Subject: Clip-round current sensor for our cabinets

Hello,

We build switchboards and solar inverters, and our customers now want the load on each outgoing cable shown on their PLC. We need a split-core Hall current sensor that a fitter can put round one insulated cable without disconnecting it. It should turn 0 to 50 A AC at 50 Hz into a 4-20 mA signal, from a 24 V DC supply that wanders by 20%.

The cables are up to 20 mm thick. Our mounting plates have two M3 screws at 47 mm centres with 6 mm washers, and our wiring ends in a four-way 3.81 mm plug. There is room for 70 mm across, 70 mm above the plate and 18 mm along the cable, not counting the plug and its socket. Please keep it under 80 g, as the plates are thin and shake in transport.

The reading should be within 1% of full scale, also after the sensor has been opened and shut again, and with other loaded cables alongside. Each sensor is calibrated as a whole, so its halves must not get swapped, and nobody on site should be able to turn the settings by accident. A stiff cable may push on it with 50 N, and the plug goes in with up to 30 N.

Cabinet air reaches 70 °C, and there is condensation at night. We need 2 kV for one minute between cable and signal, and housing plastic to UL 94 V-0.

We expect 30,000 a year at a works cost of no more than 25 euros. Our own works will make them. It is a small electronics maker with a moulding shop. It can pay for two moulds, and it assembles by hand at benches, with no clamps left on a unit between steps.

Regards,
Purchasing, cabinet division

The designer's answer:

**What 1% means in millimetres**

The cable's field has to be gathered by a steel ring, and the ring has to open. So it has two gaps, with a Hall device in each, and the reading depends on the sum of those gaps. Everything that the fitter does to the closure shows up in the signal.

A closed-loop sensor would care less about the gaps, but it needs a compensation winding on a core that opens, and a driver for it. At 25 euros and 1% I choose open loop, and put the effort into a top that always shuts the same way.

Each gap holds a Hall device 1.5 mm thick and the two housing walls that meet at the split. The upper pole face stands 1 mm above the split and the lower one 3.8 mm below it, so each gap is 4.8 mm and the sum is 9.6 mm. That leaves 0.65 mm on either side of the device. The field is 1.257 x 50 / 9.6 = 6.5 mT RMS, and at 50 mV/mT each device gives 0.33 V.

I could leave out the walls and let bare poles face each other across 2.8 mm. The signal would grow 1.7 times, but so would every closing error, and the steel would lie open to condensation. With the walls, 1% is 0.096 mm of total gap.

Flux runs up through one gap and down through the other, so the two outputs swing oppositely. Their difference is 0.65 V, while a neighbour's field moves both alike and largely cancels. That is why there are two devices. On the board, an RMS converter turns the difference into a DC level, and a loop driver sends that out as 4-20 mA.

**A top that shuts the same way every time**

A lift-off cap with two screws would be simple, but caps would get swapped between calibrated units. So I hinge the top, with a 3 mm steel rivet parallel to the cable, 25.3 mm left of the window's centre and level with the split. The lower shell's 4.8 mm knuckle sits between two cheeks 5 mm apart. The top swings 224 degrees, until its label pad meets the left foot, and leaves the lower half of the window clear.

The rivet runs in 3.1 mm holes, so the top can float by 0.1 mm at the hinge. Pivoting about the far side, that changes the gap sum by 0.1 x 46.4 / 48.5 = 0.096 mm, which is the whole 1%. The play must therefore always be taken up in one direction.

A snap latch can't do that, as it needs clearance of its own to click. I use an M2.5 screw, 24.8 mm right of centre. The upper lug bears only on a heel that ends at 23.2 mm, and beyond it the underside is relieved by 0.15 mm. The screw thus pulls 1.6 mm outside the heel and levers the hinge side up against the rivet. At 0.2 N m it pulls 0.2 / (0.2 x 0.0025) = 400 N, and a rigid lever gives 400 x 1.6 / 48.5 = 13 N at the hinge. A cable that pushes up on the top acts the same way, so it doesn't reverse the play.

The screw runs 3 mm deep in a brass insert, since the closure will be opened again and plastic threads wear. Its hole has 0.4 mm of play, so a wedge on the lower lug does the aligning along the cable. It catches its socket from 1.8 mm aside and leaves 0.15 mm.

**Room for the circuit**

The ring of the housing is 42 mm across, and the lugs bring that to about 58 mm. Electronics beside it, on a board 26 mm wide, would take it past 75 mm, which is over the limit. Below the window they fit: the body is 60 mm wide over the feet and 63.6 mm high. The board also runs up on both sides of the window, in front of the lower core, so that the Hall devices hang straight from it on their leads into the gaps.

That limits the core's width, and I make it 6 mm. A 12 mm core would run into the board, and would add another 23 g of steel to a sensor of about 70 g.

I wind the core from 0.23 mm grain-oriented strip; 25 turns give its 5.75 mm. One ring, cut and ground, gives a pair. Nickel-iron has less remanence but costs more, and with an AC signal capacitor C6 blocks that offset anyway.

**Sealing with two moulds**

Boxes with covers would need four moulds and gaskets. Instead, each shell is a tray open at the front, filled with epoxy to 0.5 mm below the rim. That keeps condensation off the board and cores and holds them against shaking.

The shells are PBT-GF30 V0. Polyamide takes up water, and ABS softens near 100 °C, while the board may reach about 112 °C. Walls are 1.7 mm, and the split walls are 0.8 mm at the rim, thickening to 1 mm at the floor with the tray's 0.8 degree draft. Slides form the flat split faces, and the feet are cored from below to keep their walls even.

No clamps are allowed, so the trays must hold the cores while the resin cures. Three crush ribs, 0.2 mm tight at the foot, press each half towards the split. The lower pole faces land on four small stops, the upper ones on the foot of the split wall.

The board is 1.2 mm FR4 on four posts. Two posts carry 4.7 mm pegs, which enter the board while the Hall devices are still 0.5 mm above the core. Resin goes in at a cut-away corner, about 4.5 x 5.8 mm, and rises from the floor. Air leaves by a 1.5 mm vent and a slit of about 0.4 mm round the edge.

The plug's push goes through the header into the board, its posts and the resin beneath, and not through the solder joints alone.

The rivet is cold headed and its hollow tail rolled over. Labels are die-cut polyester film. Screw, insert, header, trimmers and Hall devices are bought.

**Order of work**

1. Mould the lower shell round its insert.
2. Press a core half into each tray.
3. Solder the board, lower it onto its pegs, then pot both halves face up.
4. Join the halves, fit the rivet and roll its tail.
5. Tighten the closure screw to 0.2 N m, then set zero and span against a known current. Calibrating with the screw tight puts the hinge's lifted position into the setting.
6. Lock both trimmer rotors with a dab of epoxy, test, and label. A green sticker marks a unit that has passed.

**Check against the brief**

- Cable of 20 mm: met, the window is 20.5 mm.
- Plate: met. The slots are 3.4 mm wide, at 47 mm centres and open outward. A 6 mm washer lies flat only if it is centred on its screw, as the gusset's rounded foot starts right at its edge; a 7 mm one would touch it. The lugs stand less than 30 mm above the feet, in line with the screws, so these need a short driver or an angled key.
- Plug: met, four pins at 3.81 mm.
- Size: met when shut, 60 mm across, 63.7 mm high with its label, and 16.4 mm along the cable over the locked trimmers. To swing open, the top needs about 55 mm of free room round the hinge. It then reaches about 97 mm above the plate and 80 mm left of the window's centre, which is past the 70 mm given, so the size is missed while the top is open. Question to Purchasing, to be answered before release: is that extra room free while a fitter works, or must the top also open within the 70 mm, which rules out this hinge? In that case another way of opening has to be worked out, and the model doesn't have one.
- Mass: met, about 70 g by calculation against the 80 g allowed.
- Halves kept together, settings locked: met, by rivet and dabs.
- 1%, also after reopening: to be tested. A slack screw on a loose hinge may shift the reading by about 1%, which is the whole allowance, so fitters need a driver set to 0.2 N m, or the hinge a closer fit. The Hall devices' drift with heat comes on top, and is still to be worked out from their data sheet.
- Output of 4-20 mA, neighbouring cables, supply within 20%, shaking in transport: to be tested.
- Cable push of 50 N: to be tested. The screw's 400 N is eight times that when fresh, but the plastic under its head creeps in the heat, so the force left after ageing at 70 °C must be measured.
- Plug push of 30 N: to be tested.
- 70 °C: to be tested. 0.9 W over 0.007 m² at 10 W/m²K warms the surface by 13 K; I estimate 33 K at the board. That is at 24 V. At 28.8 V the same 50 mA raises the loss to about 1.14 W and the board to about 112 °C, to be checked against each part's limit.
- Condensation: to be tested. The split has no gasket, so water can enter it and reach the screw, insert and rivet. Board and cores lie under resin, but the header's pins and the trimmers' tops don't. The dab leaves a third of each rotor's edge open, so it must be carried all round, or a sealed trimmer chosen.
- 2 kV: to be tested. The thinnest wall is 0.8 mm, at the split.
- V-0 housing: met if the grade is listed V-0 at 0.8 mm, the thinnest wall; I specify it so.
- Two moulds, no clamps: met.
- 25 euros, 30,000 a year: not costed. Open loop, silicon steel, resin instead of covers and a single screw serve it. Suppliers' prices and timed bench work have yet to show the cost, and whether hand assembly keeps up.

One hazard and one trade-off remain. The closure screw comes right out and can be dropped, and in a switchboard it may fall across live parts. Safety from a dropped screw is therefore missed: it takes a captive screw that stays in the top, which will cost more and which the model doesn't have. Such a screw must rise 3 mm to leave the insert, but the lug is only 3 mm thick under the head, which leaves no height for a neck to hold the thread back. With a neck 2 mm high on top of that, the raised head would strike the plate before the top is fully open. Lug, screw and opening angle must be worked out together before release. And where moulding scatter makes the hinge tight, its eyes are stressed each time the screw seats the heel; trial mouldings must show how much.

design.py (build123d, millimetres) builds the pieces and their assembly, and ends with product, the parts list, where each made piece names the folder of its shop programs. Its other words: bodies: what moves as one, the first standing still; joins: how the copies of a body hold; joints: a tree, each at 0 in the pose drawn; after: joints that move first; holds_by: the pair that keeps a setting, or hand, or load; stops: copies that meet at the end of a range; order: each copy with the way it comes from, and how far; show: about six seconds of the product at work; stands: false if it is held, hung or bolted down; mounted: what a wall, door or bench holds; set: formed after fitting; comes_out: pulls right out; in_place: wound, tied or threaded where it sits; yearly: how many are made in a year; spec: the ratings, loads, sizes and flows of such a product; tools: tool points with their payload.

FILE: design.py
"""Hinged split-core Hall current transducer: AC 0-50 A in, 4-20 mA out, 24 V supply.

Shells, cores and potting are built face up about the window's centre: X right, Y up, Z toward the open front.
"""
from functools import cache
from math import cos, radians, sin, sqrt, tan

from build123d import *


# Housing
WIDTH, DEPTH, AXIS_HEIGHT = 60, 16, 42.5
RING_R, WINDOW_R = 21, 10.25  # the window passes a 20 mm cable
NECK_W, PAD_W, PAD_H, PAD_DRAFT = 30.4, 25.4, 21.1, 1
WALL, SPLIT_WALL, EDGE_R, CORNER_R, ROOT_R = 1.7, 0.8, 0.5, 0.7, 0.45
DRAFT, TRAY_DRAFT = 0.6, 0.8
FOOT_H, GUSSET, SILL_H = 8.5, 5, 5.1
RELIEF_W, RELIEF_H = 26.6, 1
MOUNT_PITCH, SLOT_W = 47, 3.4  # panel fixing: two M3 screws on ISO 7092 washers, ISO 273 medium clearance
FRONT, FLOOR, BASE = DEPTH / 2, WALL - DEPTH / 2, -AXIS_HEIGHT

# Hinge and closure
LUG_X, LUG_R, LUG_W = 25.3, 3.8, 10
WEB_H, WEB_ANGLE = 7.5, 80  # where a lug's web meets the ring, and where it leaves the eye
KNUCKLE_W, HINGE_PLAY, HINGE_HOLE = 4.8, 0.2, 3.1
SCREW_X, CHANNEL_W, SEAT_H, SCREW_HOLE = 24.8, 6, 3, 2.9
SCREW_D, SCREW_L, SCREW_PITCH, SCREW_HEAD_D, SCREW_HEAD_H = 2.5, 6, 0.45, 5, 2.1  # ISO 7045
SCREW_CROWN_R, SCREW_POINT, RECESS_L, RECESS_W, RECESS_DEPTH = 1.15, 0.3, 2.8, 0.7, 1.2
# The upper lug's heel bears on the lower lug and the insert's rim, so the screw (0.2 N m) takes up the hinge's play
HEEL_X, LUG_RELIEF = 23.2, 0.15
PILOT_X, PILOT_T, PILOT_W, PILOT_H, PILOT_ANGLE, PILOT_PLAY = 21.3, 1.2, 4.6, 2, 50, 0.15
INSERT_AF, INSERT_L, INSERT_COLLAR, INSERT_WAIST, BOSS_D = 4, 3, 0.8, 3.2, 7  # moulded-in brass insert
RIVET_D, RIVET_HEAD_D, RIVET_HEAD_H, RIVET_RIM = 3, 6.2, 1.3, 0.4
RIVET_BORE, RIVET_BORE_L, RIVET_POINT, ROLL_D, ROLL_H = 2.1, 0.8, 0.5, 4.6, 0.5  # hollow tail, rolled over
OPEN_ANGLE = 224.5  # the label pad meets the left foot
SCREW_LIFT = 27  # taken out this far, the screw is clear of the lug's swing

# Magnetic circuit
CORE_IN_R, CORE_OUT_R, CORE_W, STRIP = 12.75, 18.5, 6, 0.23
UPPER_CUT, LOWER_CUT = 1, 3.8  # pole faces above and below the split
RIB_W, RIB_L, RIB_H, RIB_ANGLE, CRUSH, RIB_LEAD_IN = 1, 2.3, 3, 35, 0.2, 0.4
STOP_H, STOP_PITCH, STOP_LEAD_IN = 1.2, 3.4, 0.6
HALL_W, HALL_L, HALL_T, HALL_PITCH, HALL_LEAD = 4.1, 3, 1.5, 1.27, 0.4  # flat three-lead package
HALL_X, HALL_Y, HALL_Z = 15.2, -(UPPER_CUT + LOWER_CUT) / 2, -3
HALL_REACH = 7.2  # from the package's middle to the ends of its leads

# Board and its supports
BOARD_T, BOARD_TOP, BOARD_GAP, BOARD_R = 1.2, 3.3, 0.45, 1
BOARD_BACK = BOARD_TOP - BOARD_T
POST_D, PEG_D, PEG_TIP, PEG_HOLE = 2.8, 1.5, 0.4, 1.7
PEG_H = 4.7  # the pegs lead the board before the Hall devices reach the core
PEGS = [(-10.5, -17.6), (10.5, -34.4)]
POSTS = [*PEGS, (10.5, -17.6), (-7, -29.5)]
POUR_CORNER, VENT_AT, VENT_D = (-8.9, -31.5), (0, -21.6), 1.5  # resin goes in at the cut-away corner, air leaves by vent and edges
HEADER_HOLE, TRIMMER_HOLE, HALL_HOLE = 1.2, 0.8, 0.7

# Chips on the board's front, by package: the room that it takes, and each one's x, y and angle
CHIPS = {
    "R_0603": ((2.5, 1, 0.6), dict(R2=(-7.3, -12.9, 0), R3=(14.6, -8, 180), R4=(-8, -15.6, 270), R5=(-6, -19.1, 90),
                                   R6=(-4.5, -19.1, 270), R7=(10.4, -23.4, 270), R8=(9.9, -14, 180), R9=(-1.5, -19.1, 270))),
    "C_0603": ((2.5, 1, 0.8), dict(C2=(-10.6, -15.4, 180), C3=(-11.4, -9.8, 0), C4=(-15.8, -5.6, 0), C5=(14.6, -5.6, 0),
                                   C6=(-12.6, -7.2, 0), C7=(0, -15.4, 270), C8=(-3, -19.1, 270), C9=(12.4, -11.6, 90),
                                   C10=(8.9, -23.4, 270), C11=(11.4, -27.8, 90), C12=(0, -19.1, 270))),
    "R_1206": ((4.1, 1.8, 0.9), dict(R1=(-9.9, -20.3, 0))),
    "C_1206": ((4.1, 1.8, 1.4), dict(C1=(-8.9, -27, 90))),
    "F_1206": ((4.1, 1.8, 0.9), dict(F1=(-11.3, -28.7, 90))),
    "SOD-123F": ((3.9, 1.8, 2.5), dict(D1=(-11.3, -24.1, 270), D3=(10.5, -30.8, 0), D4=(9.2, -27.2, 90))),
    "SON-6": ((2.2, 2, 2.5), dict(D2=(-8.9, -23.3, 90))),
    "SOT-23": ((3.4, 2.9, 1.85), dict(U1=(-10.6, -12.6, 270), Q2=(9.9, -11.2, 90))),
    "SOT-223": ((8.3, 6.7, 1.7), dict(Q1=(4.4, -17.1, 270))),
    "MSOP-8": ((5.9, 3, 1.85), dict(U4=(-4, -15.6, 0))),
    "MSOP-10": ((5.8, 3.2, 1.85), dict(U5=(9.9, -18, 270))),
}

# Header: mates with a four-way pluggable terminal of 3.81 mm pitch
POLES, PITCH, PIN, PIN_H, PIN_TAIL = 4, 3.81, 0.8, 8, 3.4
HEADER_W, HEADER_D, HEADER_H, HEADER_Y = 16.6, 7.25, 9.2, -33.6
HEADER_BELOW, HEADER_FLOOR, BAY_W, BAY_D, BAY_WALL = 3, 2, 3.2, 4.4, 0.6
KEY_NECK, KEY_NECK_H, KEY_W, KEY_H, KEY_ANGLE = 1.4, 0.7, 3, 0.8, 60  # dovetail keyway over each bay
BAY_RIB_R, BAY_RIB_H, END_GROOVE, END_GROOVE_W = 2.2, 0.5, 0.2, 1.6
END_BAND, END_BAND_W, PIN_COLLAR_D, PIN_COLLAR_H = 0.15, 5, 1.9, 0.3

# Trimmers: zero on the left, span on the right
TRIMMER_X, TRIMMER_Y, TRIMMER_W, TRIMMER_D, TRIMMER_H = 4, -24.7, 7, 6, 4.9
TRIMMER_PITCH, TRIMMER_LEAD, TRIMMER_TAIL = 2.54, 0.5, 2.6
LEDGE_W, LEDGE_D, LEDGE_DROP, NOTCH_R, NOTCH_PITCH = 6, 0.8, 0.3, 0.55, 3.2
ROTOR_D, ROTOR_H, ROTOR_SLOT, ROTOR_ANGLE = 2.9, 2, (2.4, 0.6, 0.9), 30
TICKS, TICK_ARC, TICK_R, TICK, END_TICK_MORE = 11, 240, 2.25, (0.7, 0.3, 0.15), 0.4
DAB_D, DAB_H, DAB_X, DAB_LAP = 4.6, 0.15, -1.2, 0.25

# Potting and labels
RESIN_LEVEL, MENISCUS_H, MENISCUS_R = FRONT - 0.5, 0.3, 2.5  # a shallow meniscus, as resin is poured level
FILM, LABEL_R = 0.1, 0.5
RATING_LABEL, TERMINAL_LABEL, STICKER, STICKER_ANGLE = (19, 14), (24, 3.8), (10.5, 10), 143

UP = (Align.CENTER, Align.CENTER, Align.MIN)
DOWN = (Align.CENTER, Align.CENTER, Align.MAX)
ABOVE, BELOW = (Align.CENTER, Align.MIN), (Align.CENTER, Align.MAX)
PIN_PLACES = [((i - (POLES - 1) / 2) * PITCH, 0) for i in range(POLES)]
TRIMMER_LEADS = [(-TRIMMER_PITCH, 0), (0, TRIMMER_PITCH), (TRIMMER_PITCH, 0)]
HALL_LEADS = [(i * HALL_PITCH, 0) for i in (-1, 0, 1)]
HEADER_AT = Pos(0, HEADER_Y, BOARD_TOP)
TRIMMERS_AT = [Pos(side * TRIMMER_X, TRIMMER_Y, BOARD_TOP) for side in (-1, 1)]
HALLS_AT = [Pos(side * HALL_X, HALL_Y, HALL_Z) for side in (-1, 1)]
INSERT_AT = Location((SCREW_X, 0, 0), (-90, 0, 0))


def level(y):
    """A plane across the housing at height y, facing up."""
    return Plane((0, y, 0), x_dir=(1, 0, 0), z_dir=(0, 1, 0))


def corners(sketch):
    """A sketch's corners, without the seams of its circles."""
    return [v for v in sketch.vertices() if abs(v.Y) > 0.01 and abs(v.X) > 0.01]


def lug_outline(side, way, eye=False):
    """A lug on the right (side 1) or left, whose web runs up (way 1) or down; with eye, round for the hinge."""
    angle = radians(WEB_ANGLE)
    tip, root = (side * (LUG_X + LUG_R), 0), (side * sqrt(RING_R**2 - WEB_H**2), way * WEB_H)
    start = (side * (LUG_X + LUG_R * cos(angle)), way * LUG_R * sin(angle))
    inner = side * (RING_R - 2 * WALL)
    with BuildSketch() as lug:
        with BuildLine():
            end = (side * (LUG_X - LUG_R), 0) if eye else tip
            nose = ThreePointArc(end, (side * (LUG_X + LUG_R * cos(angle / 2)), way * LUG_R * sin(angle / 2)), start)
            web = TangentArc(start, root, tangent=nose % 1)
            buried = web @ 1 + web % 1 * 0.5
            Polyline(root, buried, (inner, buried.Y), (inner, 0), end)
        make_face()
    return lug.sketch


def lug(side, way, width, taper=0, eye=False):
    """The lug as a solid, with rounded edges and a flat face at the split."""
    with BuildPart() as part:
        extrude(lug_outline(side, way, eye), width / 2, dir=(0, 0, 1))
        if taper:
            draft(part.faces().filter_by(GeomType.CYLINDER), Plane.XY, taper)
        face = part.faces().sort_by(Axis.Z)[-1]
        fillet([e for e in face.edges() if abs(e.center().Y) > 0.1 and abs(e.center().X) > RING_R - WALL - 0.5], EDGE_R)
        mirror(about=Plane.XY)
    return part.part


def tray_outline(way, inset=0.0):
    """The inside of the upper (way 1) or lower tray at its rim."""
    wall = WALL + inset
    with BuildSketch() as tray:
        Circle(RING_R - wall)
        if way > 0:
            Rectangle(PAD_W - 2 * wall, PAD_H - wall, align=ABOVE)
        else:
            Rectangle(NECK_W - 2 * wall, AXIS_HEIGHT - SILL_H - inset, align=BELOW)
        Circle(WINDOW_R + wall, mode=Mode.SUBTRACT)
        with Locations((0, way * (SPLIT_WALL + inset))):
            Rectangle(WIDTH, WIDTH, align=BELOW if way > 0 else ABOVE, mode=Mode.SUBTRACT)
    return tray.sketch


def crush_rib():
    """Its sharp nose leads the core in and is crushed at the foot, which presses the pole faces home"""
    back = CORE_OUT_R + RIB_L
    with BuildPart() as rib:
        for z, nose in ((0, CORE_OUT_R - CRUSH), (RIB_H, CORE_OUT_R + RIB_LEAD_IN)):
            with BuildSketch(Plane.XY.offset(FLOOR + z)):
                flank = [(nose + RIB_W / 2, RIB_W / 2), (back, RIB_W / 2)]
                Polygon((nose, 0), *[(x, -y) for x, y in flank], *flank[::-1], align=None)
        loft()
    return rib.part


def core_stop():
    """A low rib under a Hall device, on which the lower pole face bears"""
    with BuildPart() as stop:
        Box(RIB_W, LOWER_CUT, STOP_H, align=(*BELOW, Align.MIN))
        chamfer(stop.edges().group_by(Axis.Z)[-1].sort_by(Axis.Y)[0], STOP_LEAD_IN)
    return stop.part


@cache
def tray_room(way):
    """The room in a tray, less its ribs, stops and posts. The upper pole faces bear on the foot of the split wall"""
    with BuildPart() as room:
        with BuildSketch(Plane((0, 0, FRONT), x_dir=(-1, 0, 0), z_dir=(0, 0, -1))) as rim:
            add(tray_outline(way))
            fillet([v for v in rim.vertices() if abs(v.Y) > WALL], CORNER_R)
        extrude(amount=FRONT - FLOOR, taper=TRAY_DRAFT)
        fillet([e for e in room.edges().group_by(Axis.Z)[0] if abs(e.center().Y) > WALL], ROOT_R)
        rib, stop = crush_rib(), core_stop()
        with PolarLocations(0, 3, way * RIB_ANGLE, way * (180 - 2 * RIB_ANGLE), endpoint=True):
            add(rib, mode=Mode.SUBTRACT)
        if way < 0:
            with Locations((-HALL_X, 0, FLOOR), (HALL_X, 0, FLOOR)), GridLocations(STOP_PITCH, 0, 2, 1):
                add(stop, mode=Mode.SUBTRACT)
            with BuildSketch(Plane.XY.offset(FLOOR)), Locations(*POSTS):
                Circle(POST_D / 2)
            extrude(amount=BOARD_BACK - FLOOR, taper=DRAFT, mode=Mode.SUBTRACT)
            with Locations(*[(x, y, BOARD_BACK) for x, y in PEGS]):
                Cylinder(PEG_D / 2, PEG_H - PEG_TIP, align=UP, mode=Mode.SUBTRACT)
                with Locations((0, 0, PEG_H)):
                    Cone(PEG_D / 2, PEG_D / 2 - PEG_TIP, PEG_TIP, align=DOWN, mode=Mode.SUBTRACT)
    return room.part


@cache
def foot_cores():
    """The fixing slots, and the pockets that keep the walls of feet and sill even"""
    slot = lambda more: SlotCenterPoint((WIDTH / 2, 0), (MOUNT_PITCH / 2, 0), SLOT_W + 2 * more, mode=Mode.PRIVATE)
    x0, x1, roof, slope = NECK_W / 2, WIDTH / 2 - WALL, BASE + FOOT_H - WALL, GUSSET - WALL * tan(radians(22.5))
    with BuildPart() as cores:
        with BuildSketch(level(BASE)):
            with Locations(((x0 + x1) / 2, 0)):
                RectangleRounded(x1 - x0, DEPTH - 2 * WALL, EDGE_R)
            add(slot(WALL), mode=Mode.SUBTRACT)
        extrude(amount=FOOT_H + GUSSET, taper=DRAFT)
        with BuildSketch():
            Polygon((x0, BASE), (x1, BASE), (x1, roof), (x0 + slope, roof), (x0, roof + slope), align=None)
        extrude(amount=FRONT, both=True, mode=Mode.INTERSECT)
        with BuildSketch(level(BASE + FOOT_H)):
            add(slot(0))
        extrude(amount=-FOOT_H, taper=-DRAFT)
        mirror(about=Plane.YZ)
        with BuildSketch(level(BASE + RELIEF_H)):
            with GridLocations(RELIEF_W / 2 + RIB_W / 2, 0, 2, 1):
                RectangleRounded(RELIEF_W / 2 - RIB_W, DEPTH - 2 * WALL, EDGE_R)
        extrude(amount=SILL_H - RELIEF_H - WALL, taper=DRAFT)
    return cores.part


def round_rim(body):
    """Rounds the edges of the front face, but for those at the split."""
    face = body.faces().sort_by(Axis.Z)[-1]
    fillet([e for e in face.edges() if abs(e.center().Y) > 0.01], EDGE_R)


def lug_channel():
    """The hollow between the flanks of the lower lug; its drafted roof leaves the insert's end bare"""
    rise = (LUG_X + LUG_R - SCREW_X + INSERT_AF / 2) * tan(radians(DRAFT))
    with BuildPart() as channel:
        with BuildSketch(Plane.YZ.offset(LUG_X + LUG_R)), Locations((rise - INSERT_L, 0)):
            Rectangle(WEB_H, CHANNEL_W, align=(Align.MAX, Align.CENTER))
        extrude(amount=-LUG_X / 2, taper=DRAFT)
    return channel.part


def pilot(play=0.0):
    """The wedge on the lower lug that steers the top into line as it shuts; with play, its socket"""
    with BuildPart() as wedge:
        with BuildSketch(Plane.ZY.offset(-PILOT_X)):
            Trapezoid(PILOT_W + 2 * play, PILOT_H + play, PILOT_ANGLE, align=ABOVE)
        extrude(amount=PILOT_T / 2 + 1.5 * play, both=True)
    return wedge.part


def insert_body():
    """Two hexagon collars against turning, and a waist between them against pulling out"""
    with BuildPart() as body:
        with BuildSketch(Plane.XY.offset(-INSERT_COLLAR), Plane.XY.offset(-INSERT_L)):
            RegularPolygon(INSERT_AF / 2, 6, major_radius=False, rotation=30)
        extrude(amount=INSERT_COLLAR)
        Cylinder(INSERT_WAIST / 2, INSERT_L, align=DOWN)
    return body.part


@cache
def make_lower_shell():
    foot = [(NECK_W / 2, 0), (NECK_W / 2, BASE + FOOT_H + GUSSET), (NECK_W / 2 + GUSSET, BASE + FOOT_H),
            (WIDTH / 2, BASE + FOOT_H), (WIDTH / 2, BASE - 2)]
    with BuildPart() as lugs:
        add(lug(-1, -1, KNUCKLE_W, DRAFT, eye=True))
        add(lug(1, -1, LUG_W, DRAFT))
        with Locations(INSERT_AT):
            Cylinder(BOSS_D / 2, INSERT_L, align=DOWN)
        add(lug_channel(), mode=Mode.SUBTRACT)
    with BuildPart() as shell:
        with BuildSketch() as outline:
            Circle(RING_R)
            Polygon(*[(-x, y) for x, y in foot], *foot[::-1], align=None)
            fillet(corners(outline), CORNER_R)
        extrude(amount=FRONT)
        draft(shell.faces().sort_by(Axis.Z)[1:-1], Plane.XY, DRAFT)
        with BuildSketch():
            Rectangle(WIDTH + 2, AXIS_HEIGHT, align=BELOW)
            Circle(WINDOW_R, mode=Mode.SUBTRACT)
            with Locations((0, BASE)):
                Rectangle(RELIEF_W, 2 * RELIEF_H, mode=Mode.SUBTRACT)
        extrude(amount=FRONT, mode=Mode.INTERSECT)
        toes = shell.faces().sort_by(Axis.Y)[:2].edges().sort_by(Axis.X)
        fillet([toes[0], toes[-1]], CORNER_R)
        round_rim(shell)
        mirror(about=Plane.XY)
        add(lugs)
        add(tray_room(-1), mode=Mode.SUBTRACT)
        add(foot_cores(), mode=Mode.SUBTRACT)
        with Locations((-LUG_X, 0)):
            Hole(HINGE_HOLE / 2)
        add(pilot())
        add(INSERT_AT * insert_body(), mode=Mode.SUBTRACT)
    return shell.part


def hinge_gap():
    """The room for the knuckle between the cheeks."""
    with BuildPart() as gap:
        with BuildSketch(level(-LUG_R - 0.1)), Locations((-LUG_X, 0)):
            Rectangle(RING_R, KNUCKLE_W + HINGE_PLAY)
        extrude(amount=RING_R, taper=-DRAFT)
    return gap.part


def lug_relief():
    """What is taken off the underside of the upper lug: the pilot's socket and all beyond the heel"""
    with BuildPart() as relief:
        with Locations((HEEL_X, 0)):
            Box(LUG_W, LUG_RELIEF, LUG_W, align=(Align.MIN, Align.MIN, Align.CENTER))
        add(pilot(PILOT_PLAY))
    return relief.part


@cache
def make_upper_shell():
    with BuildPart() as lugs:
        add(lug(-1, 1, LUG_W, eye=True))
        add(lug(1, 1, LUG_W))
        add(hinge_gap(), mode=Mode.SUBTRACT)
        with BuildSketch(level(SEAT_H)), Locations((LUG_X, 0)):
            Rectangle(RING_R, CHANNEL_W)
        extrude(amount=RING_R, taper=-DRAFT, mode=Mode.SUBTRACT)
    with BuildPart() as shell:
        with BuildSketch() as outline:
            Circle(RING_R)
            with Locations((0, PAD_H)):
                Trapezoid(PAD_W, PAD_H / 3, 90 - PAD_DRAFT, align=BELOW)
            fillet(corners(outline), CORNER_R)
            Circle(WINDOW_R, mode=Mode.SUBTRACT)
            Rectangle(WIDTH, WIDTH, align=BELOW, mode=Mode.SUBTRACT)
        extrude(amount=FRONT)
        round_rim(shell)
        mirror(about=Plane.XY)
        add(lugs)
        add(tray_room(1), mode=Mode.SUBTRACT)
        add(lug_relief(), mode=Mode.SUBTRACT)
        with Locations((-LUG_X, 0)):
            Hole(HINGE_HOLE / 2)
        with BuildSketch(level(0)), Locations((SCREW_X, 0)):
            Circle(SCREW_HOLE / 2)
        extrude(amount=SEAT_H, mode=Mode.SUBTRACT)
    return shell.part


def core_half(way, cut):
    """Half of a strip-wound ring, with ground pole faces"""
    with BuildPart() as core:
        with BuildSketch(Plane.XY.offset(FLOOR)):
            Circle(CORE_OUT_R)
            Circle(CORE_IN_R, mode=Mode.SUBTRACT)
            with Locations((0, way * cut)):
                Rectangle(WIDTH, WIDTH, align=BELOW if way > 0 else ABOVE, mode=Mode.SUBTRACT)
        extrude(amount=CORE_W)
    return core.part


def make_upper_core():
    return core_half(1, UPPER_CUT)


def make_lower_core():
    return core_half(-1, LOWER_CUT)


def board_outline():
    with BuildSketch() as outline:
        add(tray_outline(-1, BOARD_GAP))
        with Locations(POUR_CORNER):
            Rectangle(NECK_W, NECK_W, align=Align.MAX, mode=Mode.SUBTRACT)
        fillet(outline.vertices(), BOARD_R)
    return outline.sketch


def make_board():
    """The bare board"""
    with BuildPart() as board:
        extrude(board_outline(), BOARD_T)
        with Locations(*PEGS):
            Hole(PEG_HOLE / 2)
        with Locations(VENT_AT):
            Hole(VENT_D / 2)
        with Locations(HEADER_AT), Locations(*PIN_PLACES):
            Hole(HEADER_HOLE / 2)
        with Locations(*TRIMMERS_AT), Locations(*TRIMMER_LEADS):
            Hole(TRIMMER_HOLE / 2)
        with Locations((-HALL_X, HALL_Y), (HALL_X, HALL_Y)), Locations(*HALL_LEADS):
            Hole(HALL_HOLE / 2)
    return board.part


@cache
def make_hall_device():
    """Lies flat in the middle of its pocket, on straight leads"""
    with BuildPart() as hall:
        Box(HALL_W, HALL_T, HALL_L)
        with Locations(*HALL_LEADS):
            Box(HALL_LEAD, HALL_LEAD, HALL_REACH, align=UP)
    return hall.part


def header_outline():
    with BuildSketch() as outline, Locations((0, HEADER_D / 2 - HEADER_BELOW)):
        Rectangle(HEADER_W - 2 * END_BAND, HEADER_D)
        Rectangle(HEADER_W, END_BAND_W)
    return outline.sketch


def make_header():
    low = BAY_WALL - HEADER_BELOW
    with BuildPart() as header:
        extrude(header_outline(), HEADER_H)
        with BuildSketch(Plane.XY.offset(HEADER_H)):
            with Locations(*PIN_PLACES), Locations((0, low)):
                Rectangle(BAY_W, BAY_D, align=ABOVE)
                Rectangle(KEY_NECK, BAY_D + KEY_NECK_H + KEY_H, align=ABOVE)
                with Locations((0, BAY_D + KEY_NECK_H + KEY_H)):
                    Trapezoid(KEY_W, KEY_H, KEY_ANGLE, rotation=180, align=ABOVE)
            with GridLocations((POLES - 1) * PITCH + BAY_W, 0, 2, 1):
                Rectangle(2 * END_GROOVE, END_GROOVE_W)
        extrude(amount=HEADER_FLOOR - HEADER_H, mode=Mode.SUBTRACT)
        with BuildSketch():
            with Locations(*PIN_PLACES), Locations((0, low + BAY_RIB_H)):
                Circle(BAY_RIB_R, align=BELOW)
            add(header_outline(), mode=Mode.INTERSECT)
        extrude(amount=PIN_H)
        with Locations(*PIN_PLACES):
            Cylinder(PIN_COLLAR_D / 2, HEADER_FLOOR + PIN_COLLAR_H, align=UP)
            Box(PIN, PIN, HEADER_H, align=UP, mode=Mode.SUBTRACT)
    return header.part


def make_header_pin():
    with BuildPart() as pin:
        with Locations((0, 0, -PIN_TAIL)):
            Box(PIN, PIN, PIN_H + PIN_TAIL, align=UP)
        chamfer(pin.edges().group_by(Axis.Z)[-1], PIN / 4)
    return pin.part


@cache
def make_trimmer():
    with BuildPart() as case:
        with BuildSketch():
            Rectangle(TRIMMER_W, TRIMMER_D)
            with GridLocations(TRIMMER_W, NOTCH_PITCH, 2, 2):
                Circle(NOTCH_R, mode=Mode.SUBTRACT)
        extrude(amount=TRIMMER_H)
        with Locations((0, -TRIMMER_D / 2)):
            Box(LEDGE_W, 2 * LEDGE_D, TRIMMER_H - LEDGE_DROP, align=UP)
        with Locations((0, 0, TRIMMER_H)):
            Cylinder(ROTOR_D / 2, ROTOR_H, align=DOWN, mode=Mode.SUBTRACT)
            with PolarLocations(TICK_R, TICKS, 90 - TICK_ARC / 2, TICK_ARC, endpoint=True):
                Box(*TICK, align=DOWN, mode=Mode.SUBTRACT)
            with PolarLocations(TICK_R + END_TICK_MORE, 2, 90 - TICK_ARC / 2, TICK_ARC, endpoint=True):
                Box(*TICK, align=DOWN, mode=Mode.SUBTRACT)
        with Locations(*TRIMMER_LEADS):
            Cylinder(TRIMMER_LEAD / 2, TRIMMER_TAIL, align=DOWN)
    return case.part


@cache
def make_trimmer_rotor():
    with BuildPart() as rotor:
        with Locations((0, 0, TRIMMER_H)):
            Cylinder(ROTOR_D / 2, ROTOR_H, align=DOWN)
            for angle in (ROTOR_ANGLE, ROTOR_ANGLE + 90):
                Box(*ROTOR_SLOT, rotation=(0, 0, angle), align=DOWN, mode=Mode.SUBTRACT)
    return rotor.part


def make_locking_dab():
    """A drop of resin across the rotor's edge and the case."""
    with BuildPart() as dab:
        with BuildSketch(Plane.XY.offset(TRIMMER_H)):
            with Locations((DAB_X, 0)):
                Circle(DAB_D / 2)
            Circle(ROTOR_D / 2 - DAB_LAP, mode=Mode.SUBTRACT)
        extrude(amount=DAB_H, both=True)
        add([make_trimmer(), make_trimmer_rotor()], mode=Mode.SUBTRACT)
    return dab.part


def resin(way, islands=None):
    """A tray filled to the resin level, with the meniscus that climbs its walls."""
    margin = MENISCUS_R - sqrt(MENISCUS_R**2 - (MENISCUS_R - MENISCUS_H) ** 2) - 0.1
    with BuildPart() as dish:
        with BuildSketch():
            add(tray_outline(way, -margin))
            if islands:
                add(islands(margin), mode=Mode.SUBTRACT)
        extrude(amount=2 * MENISCUS_R)
        fillet(dish.edges().group_by(Axis.Z)[0], MENISCUS_R)
    with BuildPart() as fill:
        add(tray_room(way))
        split(bisect_by=Plane.XY.offset(RESIN_LEVEL + MENISCUS_H), keep=Keep.BOTTOM)
        with Locations((0, 0, RESIN_LEVEL)):
            add(dish, mode=Mode.SUBTRACT)
    return fill.part


@cache
def make_upper_potting():
    with BuildPart() as potting:
        add(resin(1))
        # The thin wedge of resin between the pole faces and the drafted wall is left out
        add(core_half(1, SPLIT_WALL / 2), mode=Mode.SUBTRACT)
    return potting.part


def controls_outline(margin):
    """The island of header and trimmers, up which the resin climbs."""
    with BuildSketch() as island:
        with Locations((0, TRIMMER_Y + TRIMMER_D / 2 - margin)):
            Rectangle(HEADER_W - 2 * margin, AXIS_HEIGHT, align=BELOW)
    return island.sketch


@cache
def make_lower_potting():
    with BuildPart() as potting:
        add(resin(-1, controls_outline))
        add(make_lower_core(), mode=Mode.SUBTRACT)
        extrude(Pos(Z=BOARD_BACK) * board_outline(), BOARD_T, mode=Mode.SUBTRACT)
        with Locations((*VENT_AT, BOARD_BACK)):
            Cylinder(VENT_D / 2, BOARD_T, align=UP)
        extrude(HEADER_AT * header_outline(), HEADER_H, mode=Mode.SUBTRACT)
        with Locations(HEADER_AT), Locations(*PIN_PLACES):
            add(make_header_pin(), mode=Mode.SUBTRACT)
        with Locations(*TRIMMERS_AT):
            add(make_trimmer(), mode=Mode.SUBTRACT)
            Cylinder(ROTOR_D / 2, TRIMMER_H, align=UP, mode=Mode.SUBTRACT)
        with Locations(*HALLS_AT):
            add(make_hall_device(), mode=Mode.SUBTRACT)
        for room, places in CHIPS.values():
            with Locations(*[Location((x, y, BOARD_TOP), angle) for x, y, angle in places.values()]):
                Box(*room, align=UP, mode=Mode.SUBTRACT)
    return potting.part


def rivet_body(length, bore_from):
    """A domed rivet with a hollow tail; the head bears on z = 0."""
    r, rise = RIVET_HEAD_D / 2, RIVET_HEAD_H - RIVET_RIM
    with BuildPart() as rivet:
        with BuildSketch(Plane.XZ):
            with BuildLine():
                RadiusArc((0, RIVET_HEAD_H), (r, RIVET_RIM), (r**2 + rise**2) / (2 * rise))
                Polyline((r, RIVET_RIM), (r, 0), (RIVET_D / 2, 0), (RIVET_D / 2, -length), (RIVET_BORE / 2, -length),
                         (RIVET_BORE / 2, -bore_from), (0, RIVET_POINT - bore_from), (0, RIVET_HEAD_H))
            make_face()
        revolve(axis=Axis.Z)
    return rivet.part


def make_hinge_rivet():
    with BuildPart() as rivet:
        add(rivet_body(LUG_W, LUG_W - RIVET_BORE_L))
        with BuildSketch(Plane.XY.offset(-LUG_W)):
            Circle(ROLL_D / 2)
            Circle(RIVET_BORE / 2, mode=Mode.SUBTRACT)
        extrude(amount=-ROLL_H)
        fillet(rivet.edges().group_by(Axis.Z)[0], 0.8 * ROLL_H)
    return rivet.part


def make_closure_screw():
    with BuildPart() as screw:
        Cylinder(SCREW_HEAD_D / 2, SCREW_HEAD_H, align=UP)
        fillet(screw.edges().group_by(Axis.Z)[-1], SCREW_CROWN_R)
        Cylinder(SCREW_D / 2, SCREW_L, align=DOWN)
        chamfer(screw.edges().group_by(Axis.Z)[0], SCREW_POINT)
        with BuildSketch(Plane.XY.offset(SCREW_HEAD_H)):
            Rectangle(RECESS_L, RECESS_W)
            Rectangle(RECESS_W, RECESS_L)
        extrude(amount=-RECESS_DEPTH, mode=Mode.SUBTRACT)
    return screw.part


def make_insert():
    with BuildPart() as insert:
        add(insert_body())
        Hole(SCREW_D / 2)
    return insert.part


def label(size):
    with BuildPart() as film:
        with BuildSketch():
            RectangleRounded(*size, LABEL_R)
        extrude(amount=FILM)
    return film.part


def make_rating_label():
    return label(RATING_LABEL)


def make_terminal_label():
    return label(TERMINAL_LABEL)


def make_sticker():
    """As it lies on the shoulder."""
    with BuildPart() as film:
        Cylinder(RING_R + FILM, STICKER[1])
        Cylinder(RING_R, STICKER[1], mode=Mode.SUBTRACT)
        with BuildSketch(Plane.YZ):
            RectangleRounded(2 * RING_R * sin(STICKER[0] / RING_R / 2), STICKER[1], LABEL_R)
        extrude(amount=2 * RING_R, mode=Mode.INTERSECT)
    return film.part


if __name__ == "__main__":
    face = Location((0, 0, AXIS_HEIGHT), (90, 0, 0))
    header_pin, dab = make_header_pin(), make_locking_dab()
    assembly = Compound(children=[
        face * make_lower_shell(),  # Lower shell-1
        face * make_upper_shell(),  # Upper shell-1
        face * make_lower_core(),  # Lower core-1
        face * make_upper_core(),  # Upper core-1
        face * make_lower_potting(),  # Lower potting-1
        face * make_upper_potting(),  # Upper potting-1
        face * Pos(Z=BOARD_BACK) * make_board(),  # Board-1
        *[face * at * make_hall_device() for at in HALLS_AT],  # Hall device
        face * HEADER_AT * make_header(),  # Header-1
        *[face * HEADER_AT * Pos(x, y) * header_pin for x, y in PIN_PLACES],  # Header pin
        *[face * at * make_trimmer() for at in TRIMMERS_AT],  # Trimmer
        *[face * at * make_trimmer_rotor() for at in TRIMMERS_AT],  # Trimmer rotor
        *[face * at * dab for at in TRIMMERS_AT],  # Locking dab
        face * Pos(-LUG_X, 0, LUG_W / 2) * make_hinge_rivet(),  # Hinge rivet-1
        face * INSERT_AT * make_insert(),  # Insert-1
        Pos(SCREW_X, 0, AXIS_HEIGHT + SEAT_H) * make_closure_screw(),  # Closure screw-1
        Pos(0, 0, AXIS_HEIGHT + PAD_H) * make_rating_label(),  # Rating label-1
        face * Pos(0, BASE + (RELIEF_H + SILL_H) / 2, FRONT) * make_terminal_label(),  # Terminal label-1
        face * Rot(Z=STICKER_ANGLE) * make_sticker(),  # Sticker-1
    ])

HEADER = "pluggable terminal header, 4 poles, 3.81 mm, vertical, 160 V 8 A"
TRIMMER = "cermet trimmer 7 mm, single turn, 10k, 0.5 W"
UNSCREW = 360 * ((SCREW_L - SEAT_H) / SCREW_PITCH + 1)
TAKEN_OUT = 360 * SCREW_LIFT / SCREW_PITCH
product = {
    "name": "Split-core Hall current transducer",
    "yearly": 30000,
    "pieces": {
        "Lower shell": {"folder": "lower_shell", "material": "PBT-GF30 V0", "finish": "#242426 plastic"},
        "Upper shell": {"folder": "upper_shell", "material": "PBT-GF30 V0", "finish": "#242426 plastic"},
        "Lower core": {"folder": "lower_core", "material": "grain-oriented electrical steel", "finish": "steel"},
        "Upper core": {"folder": "upper_core", "material": "grain-oriented electrical steel", "finish": "steel"},
        "Lower potting": {"folder": "lower_potting", "material": "cast epoxy", "finish": "#0e0e10 plastic"},
        "Upper potting": {"folder": "upper_potting", "material": "cast epoxy", "finish": "#0e0e10 plastic"},
        "Board": {"folder": "board", "material": "FR4", "finish": "green plastic"},
        "Hinge rivet": {"folder": "hinge_rivet", "material": "cold-heading steel C10C", "finish": "nickel", "set": True},
        "Locking dab": {"folder": "locking_dab", "material": "cast epoxy", "finish": "#2a1c24 plastic"},
        "Rating label": {"folder": "rating_label", "material": "polyester film", "finish": "#d4d4d4 plastic"},
        "Terminal label": {"folder": "terminal_label", "material": "polyester film", "finish": "#d4d4d4 plastic"},
        "Sticker": {"folder": "sticker", "material": "polyester film", "finish": "#5fb878 plastic"},
        "Hall device": {"bought": "linear Hall sensor A1324LUA, 50 mV/mT, 5 V 0.04 W", "finish": "black plastic", "grams": 0.12},
        "Header": {"bought": HEADER, "material": "PA6 V0", "finish": "#6fb068 plastic", "grams": 0.8},
        "Header pin": {"bought": HEADER, "material": "brass C260", "finish": "tin", "grams": 0.06},
        "Trimmer": {"bought": TRIMMER, "finish": "#1470b4 plastic", "grams": 0.4},
        "Trimmer rotor": {"bought": TRIMMER, "finish": "#b8b0b0 plastic", "grams": 0.03},
        "Insert": {"bought": f"mould-in threaded insert M{SCREW_D} x {INSERT_L}, hexagon, waisted",
                   "material": "brass C360", "finish": "brass",
                   "threads": [{"male": False, "d": SCREW_D, "pitch": SCREW_PITCH, "from": [0, 0, 0], "to": [0, 0, -INSERT_L]}]},
        "Closure screw": {"bought": f"ISO7045 M{SCREW_D}x{SCREW_L}", "finish": "nickel"},
    },
    "bodies": {
        "base": ["Lower shell-1"],
        "top": ["Upper shell-1", "Upper core-1", "Upper potting-1", "Hinge rivet-1", "Rating label-1", "Sticker-1"],
        "screw": ["Closure screw-1"],
    },
    "joins": [
        ["Lower shell-1", "Insert-1", "overmould"],
        ["Hinge rivet-1", "Upper shell-1", "stake"],  # its tail is rolled over behind the rear cheek
        *[[f"{half} potting-1", f"{half} {piece}-1", "glue"] for half in ("Lower", "Upper") for piece in ("shell", "core")],
        ["Lower potting-1", "Board-1", "glue"],
        *[[f"Header pin-{i + 1}", "Board-1", "solder"] for i in range(POLES)],
        *[[f"{piece}-{i}", "Board-1", "solder"] for piece in ("Hall device", "Trimmer") for i in (1, 2)],
        *[[f"Locking dab-{i}", f"{piece}-{i}", "glue"] for piece in ("Trimmer", "Trimmer rotor") for i in (1, 2)],
        ["Rating label-1", "Upper shell-1", "glue"],
        ["Sticker-1", "Upper shell-1", "glue"],
        ["Terminal label-1", "Lower shell-1", "glue"],
    ],
    "joints": [
        # The thread lets go after seven turns; the rest of this range is the screw lifted out by hand
        {"name": "closure", "type": "screw", "on": "base", "moves": "screw", "at": [SCREW_X, 0, AXIS_HEIGHT], "axis": [0, 0, 1],
         "pitch": SCREW_PITCH, "range": [0, TAKEN_OUT], "comes_out": True},
        {"name": "open", "type": "hinge", "on": "base", "moves": "top", "at": [-LUG_X, 0, AXIS_HEIGHT], "axis": [0, -1, 0],
         "range": [0, OPEN_ANGLE], "after": {"closure": TAKEN_OUT}, "holds_by": "hand"},
    ],
    "stops": [{"joint": "open", "at": at, "between": ["Upper shell-1", "Lower shell-1"]} for at in (0, OPEN_ANGLE)],
    "order": [
        {"put": ["Lower shell-1"]},
        {"put": ["Insert-1"], "from": [0, 0, 1], "travel": 10},  # set on the slide's pin before the shell is moulded
        {"put": ["Lower core-1"], "from": [0, -1, 0], "travel": 20},
        {"group": "circuit", "steps": [
            {"put": ["Board-1"]},
            {"put": ["Header-1", *[f"Header pin-{i + 1}" for i in range(POLES)]], "from": [0, -1, 0], "travel": 10},
            *[{"put": [f"Trimmer-{i}", f"Trimmer rotor-{i}"], "from": [0, -1, 0], "travel": 15} for i in (1, 2)],
            {"put": ["Hall device-1", "Hall device-2"], "from": [0, 1, 0], "travel": 10},
        ]},
        {"put": ["@circuit"], "from": [0, -1, 0], "travel": 20},
        {"put": ["Lower potting-1"], "in_place": "poured"},
        {"group": "top", "steps": [
            {"put": ["Upper shell-1"]},
            {"put": ["Upper core-1"], "from": [0, -1, 0], "travel": 20},
            {"put": ["Upper potting-1"], "in_place": "poured"},
        ]},
        {"put": ["@top"], "from": [0, 0, 1], "travel": 15},
        {"put": ["Hinge rivet-1"], "from": [0, -1, 0], "travel": 20},
        {"put": ["Closure screw-1"], "from": [0, 0, 1], "travel": 15},
        # The rotors turn only here, to set zero and span before the dabs lock them, and so have no joints
        {"put": ["Locking dab-1", "Locking dab-2"], "in_place": "poured"},
        {"put": ["Rating label-1"], "from": [0, 0, 1], "travel": 10},
        {"put": ["Sticker-1"], "from": [-1, 0, 1], "travel": 10},
        {"put": ["Terminal label-1"], "from": [0, -1, 0], "travel": 10},
    ],
    "show": [
        {"move": {"closure": UNSCREW}, "seconds": 1},
        {"move": {"closure": TAKEN_OUT}, "seconds": 0.6},
        {"move": {"open": 120}, "seconds": 1.5},
        {"move": {"open": 0}, "seconds": 1.5},
        {"move": {"closure": UNSCREW}, "seconds": 0.6},
        {"move": {"closure": 0}, "seconds": 1},
    ],
    "stands": False,
    "mounted": ["Lower shell-1"],  # by the panel's two M3 screws
    "spec": {
        "size": [WIDTH, None, 64], "grams": 70, "volts": 24, "watts": 1.2, "watts_lost": 0.9, "cooling": "AN",
        "amps": 50, "hz": 50,  # in the cable through the window
        # The two fixing holes are slots, open at the toes
        "mates": [["Lower shell-1", f"holes {MOUNT_PITCH}"], ["Lower shell-1", "cable window 20"],
                  ["Header-1", f"pluggable terminal {PITCH}, {POLES} poles"]],
        "swap": {"pull": [0, 0, 1], "grip": "Lower shell-1", "release": "closure", "live": False, "tools": True},
        "loads": [{"on": "Header-1", "newtons": 30, "way": [0, 1, 0]}, {"joint": "open", "newtons": 50}],
    },
}
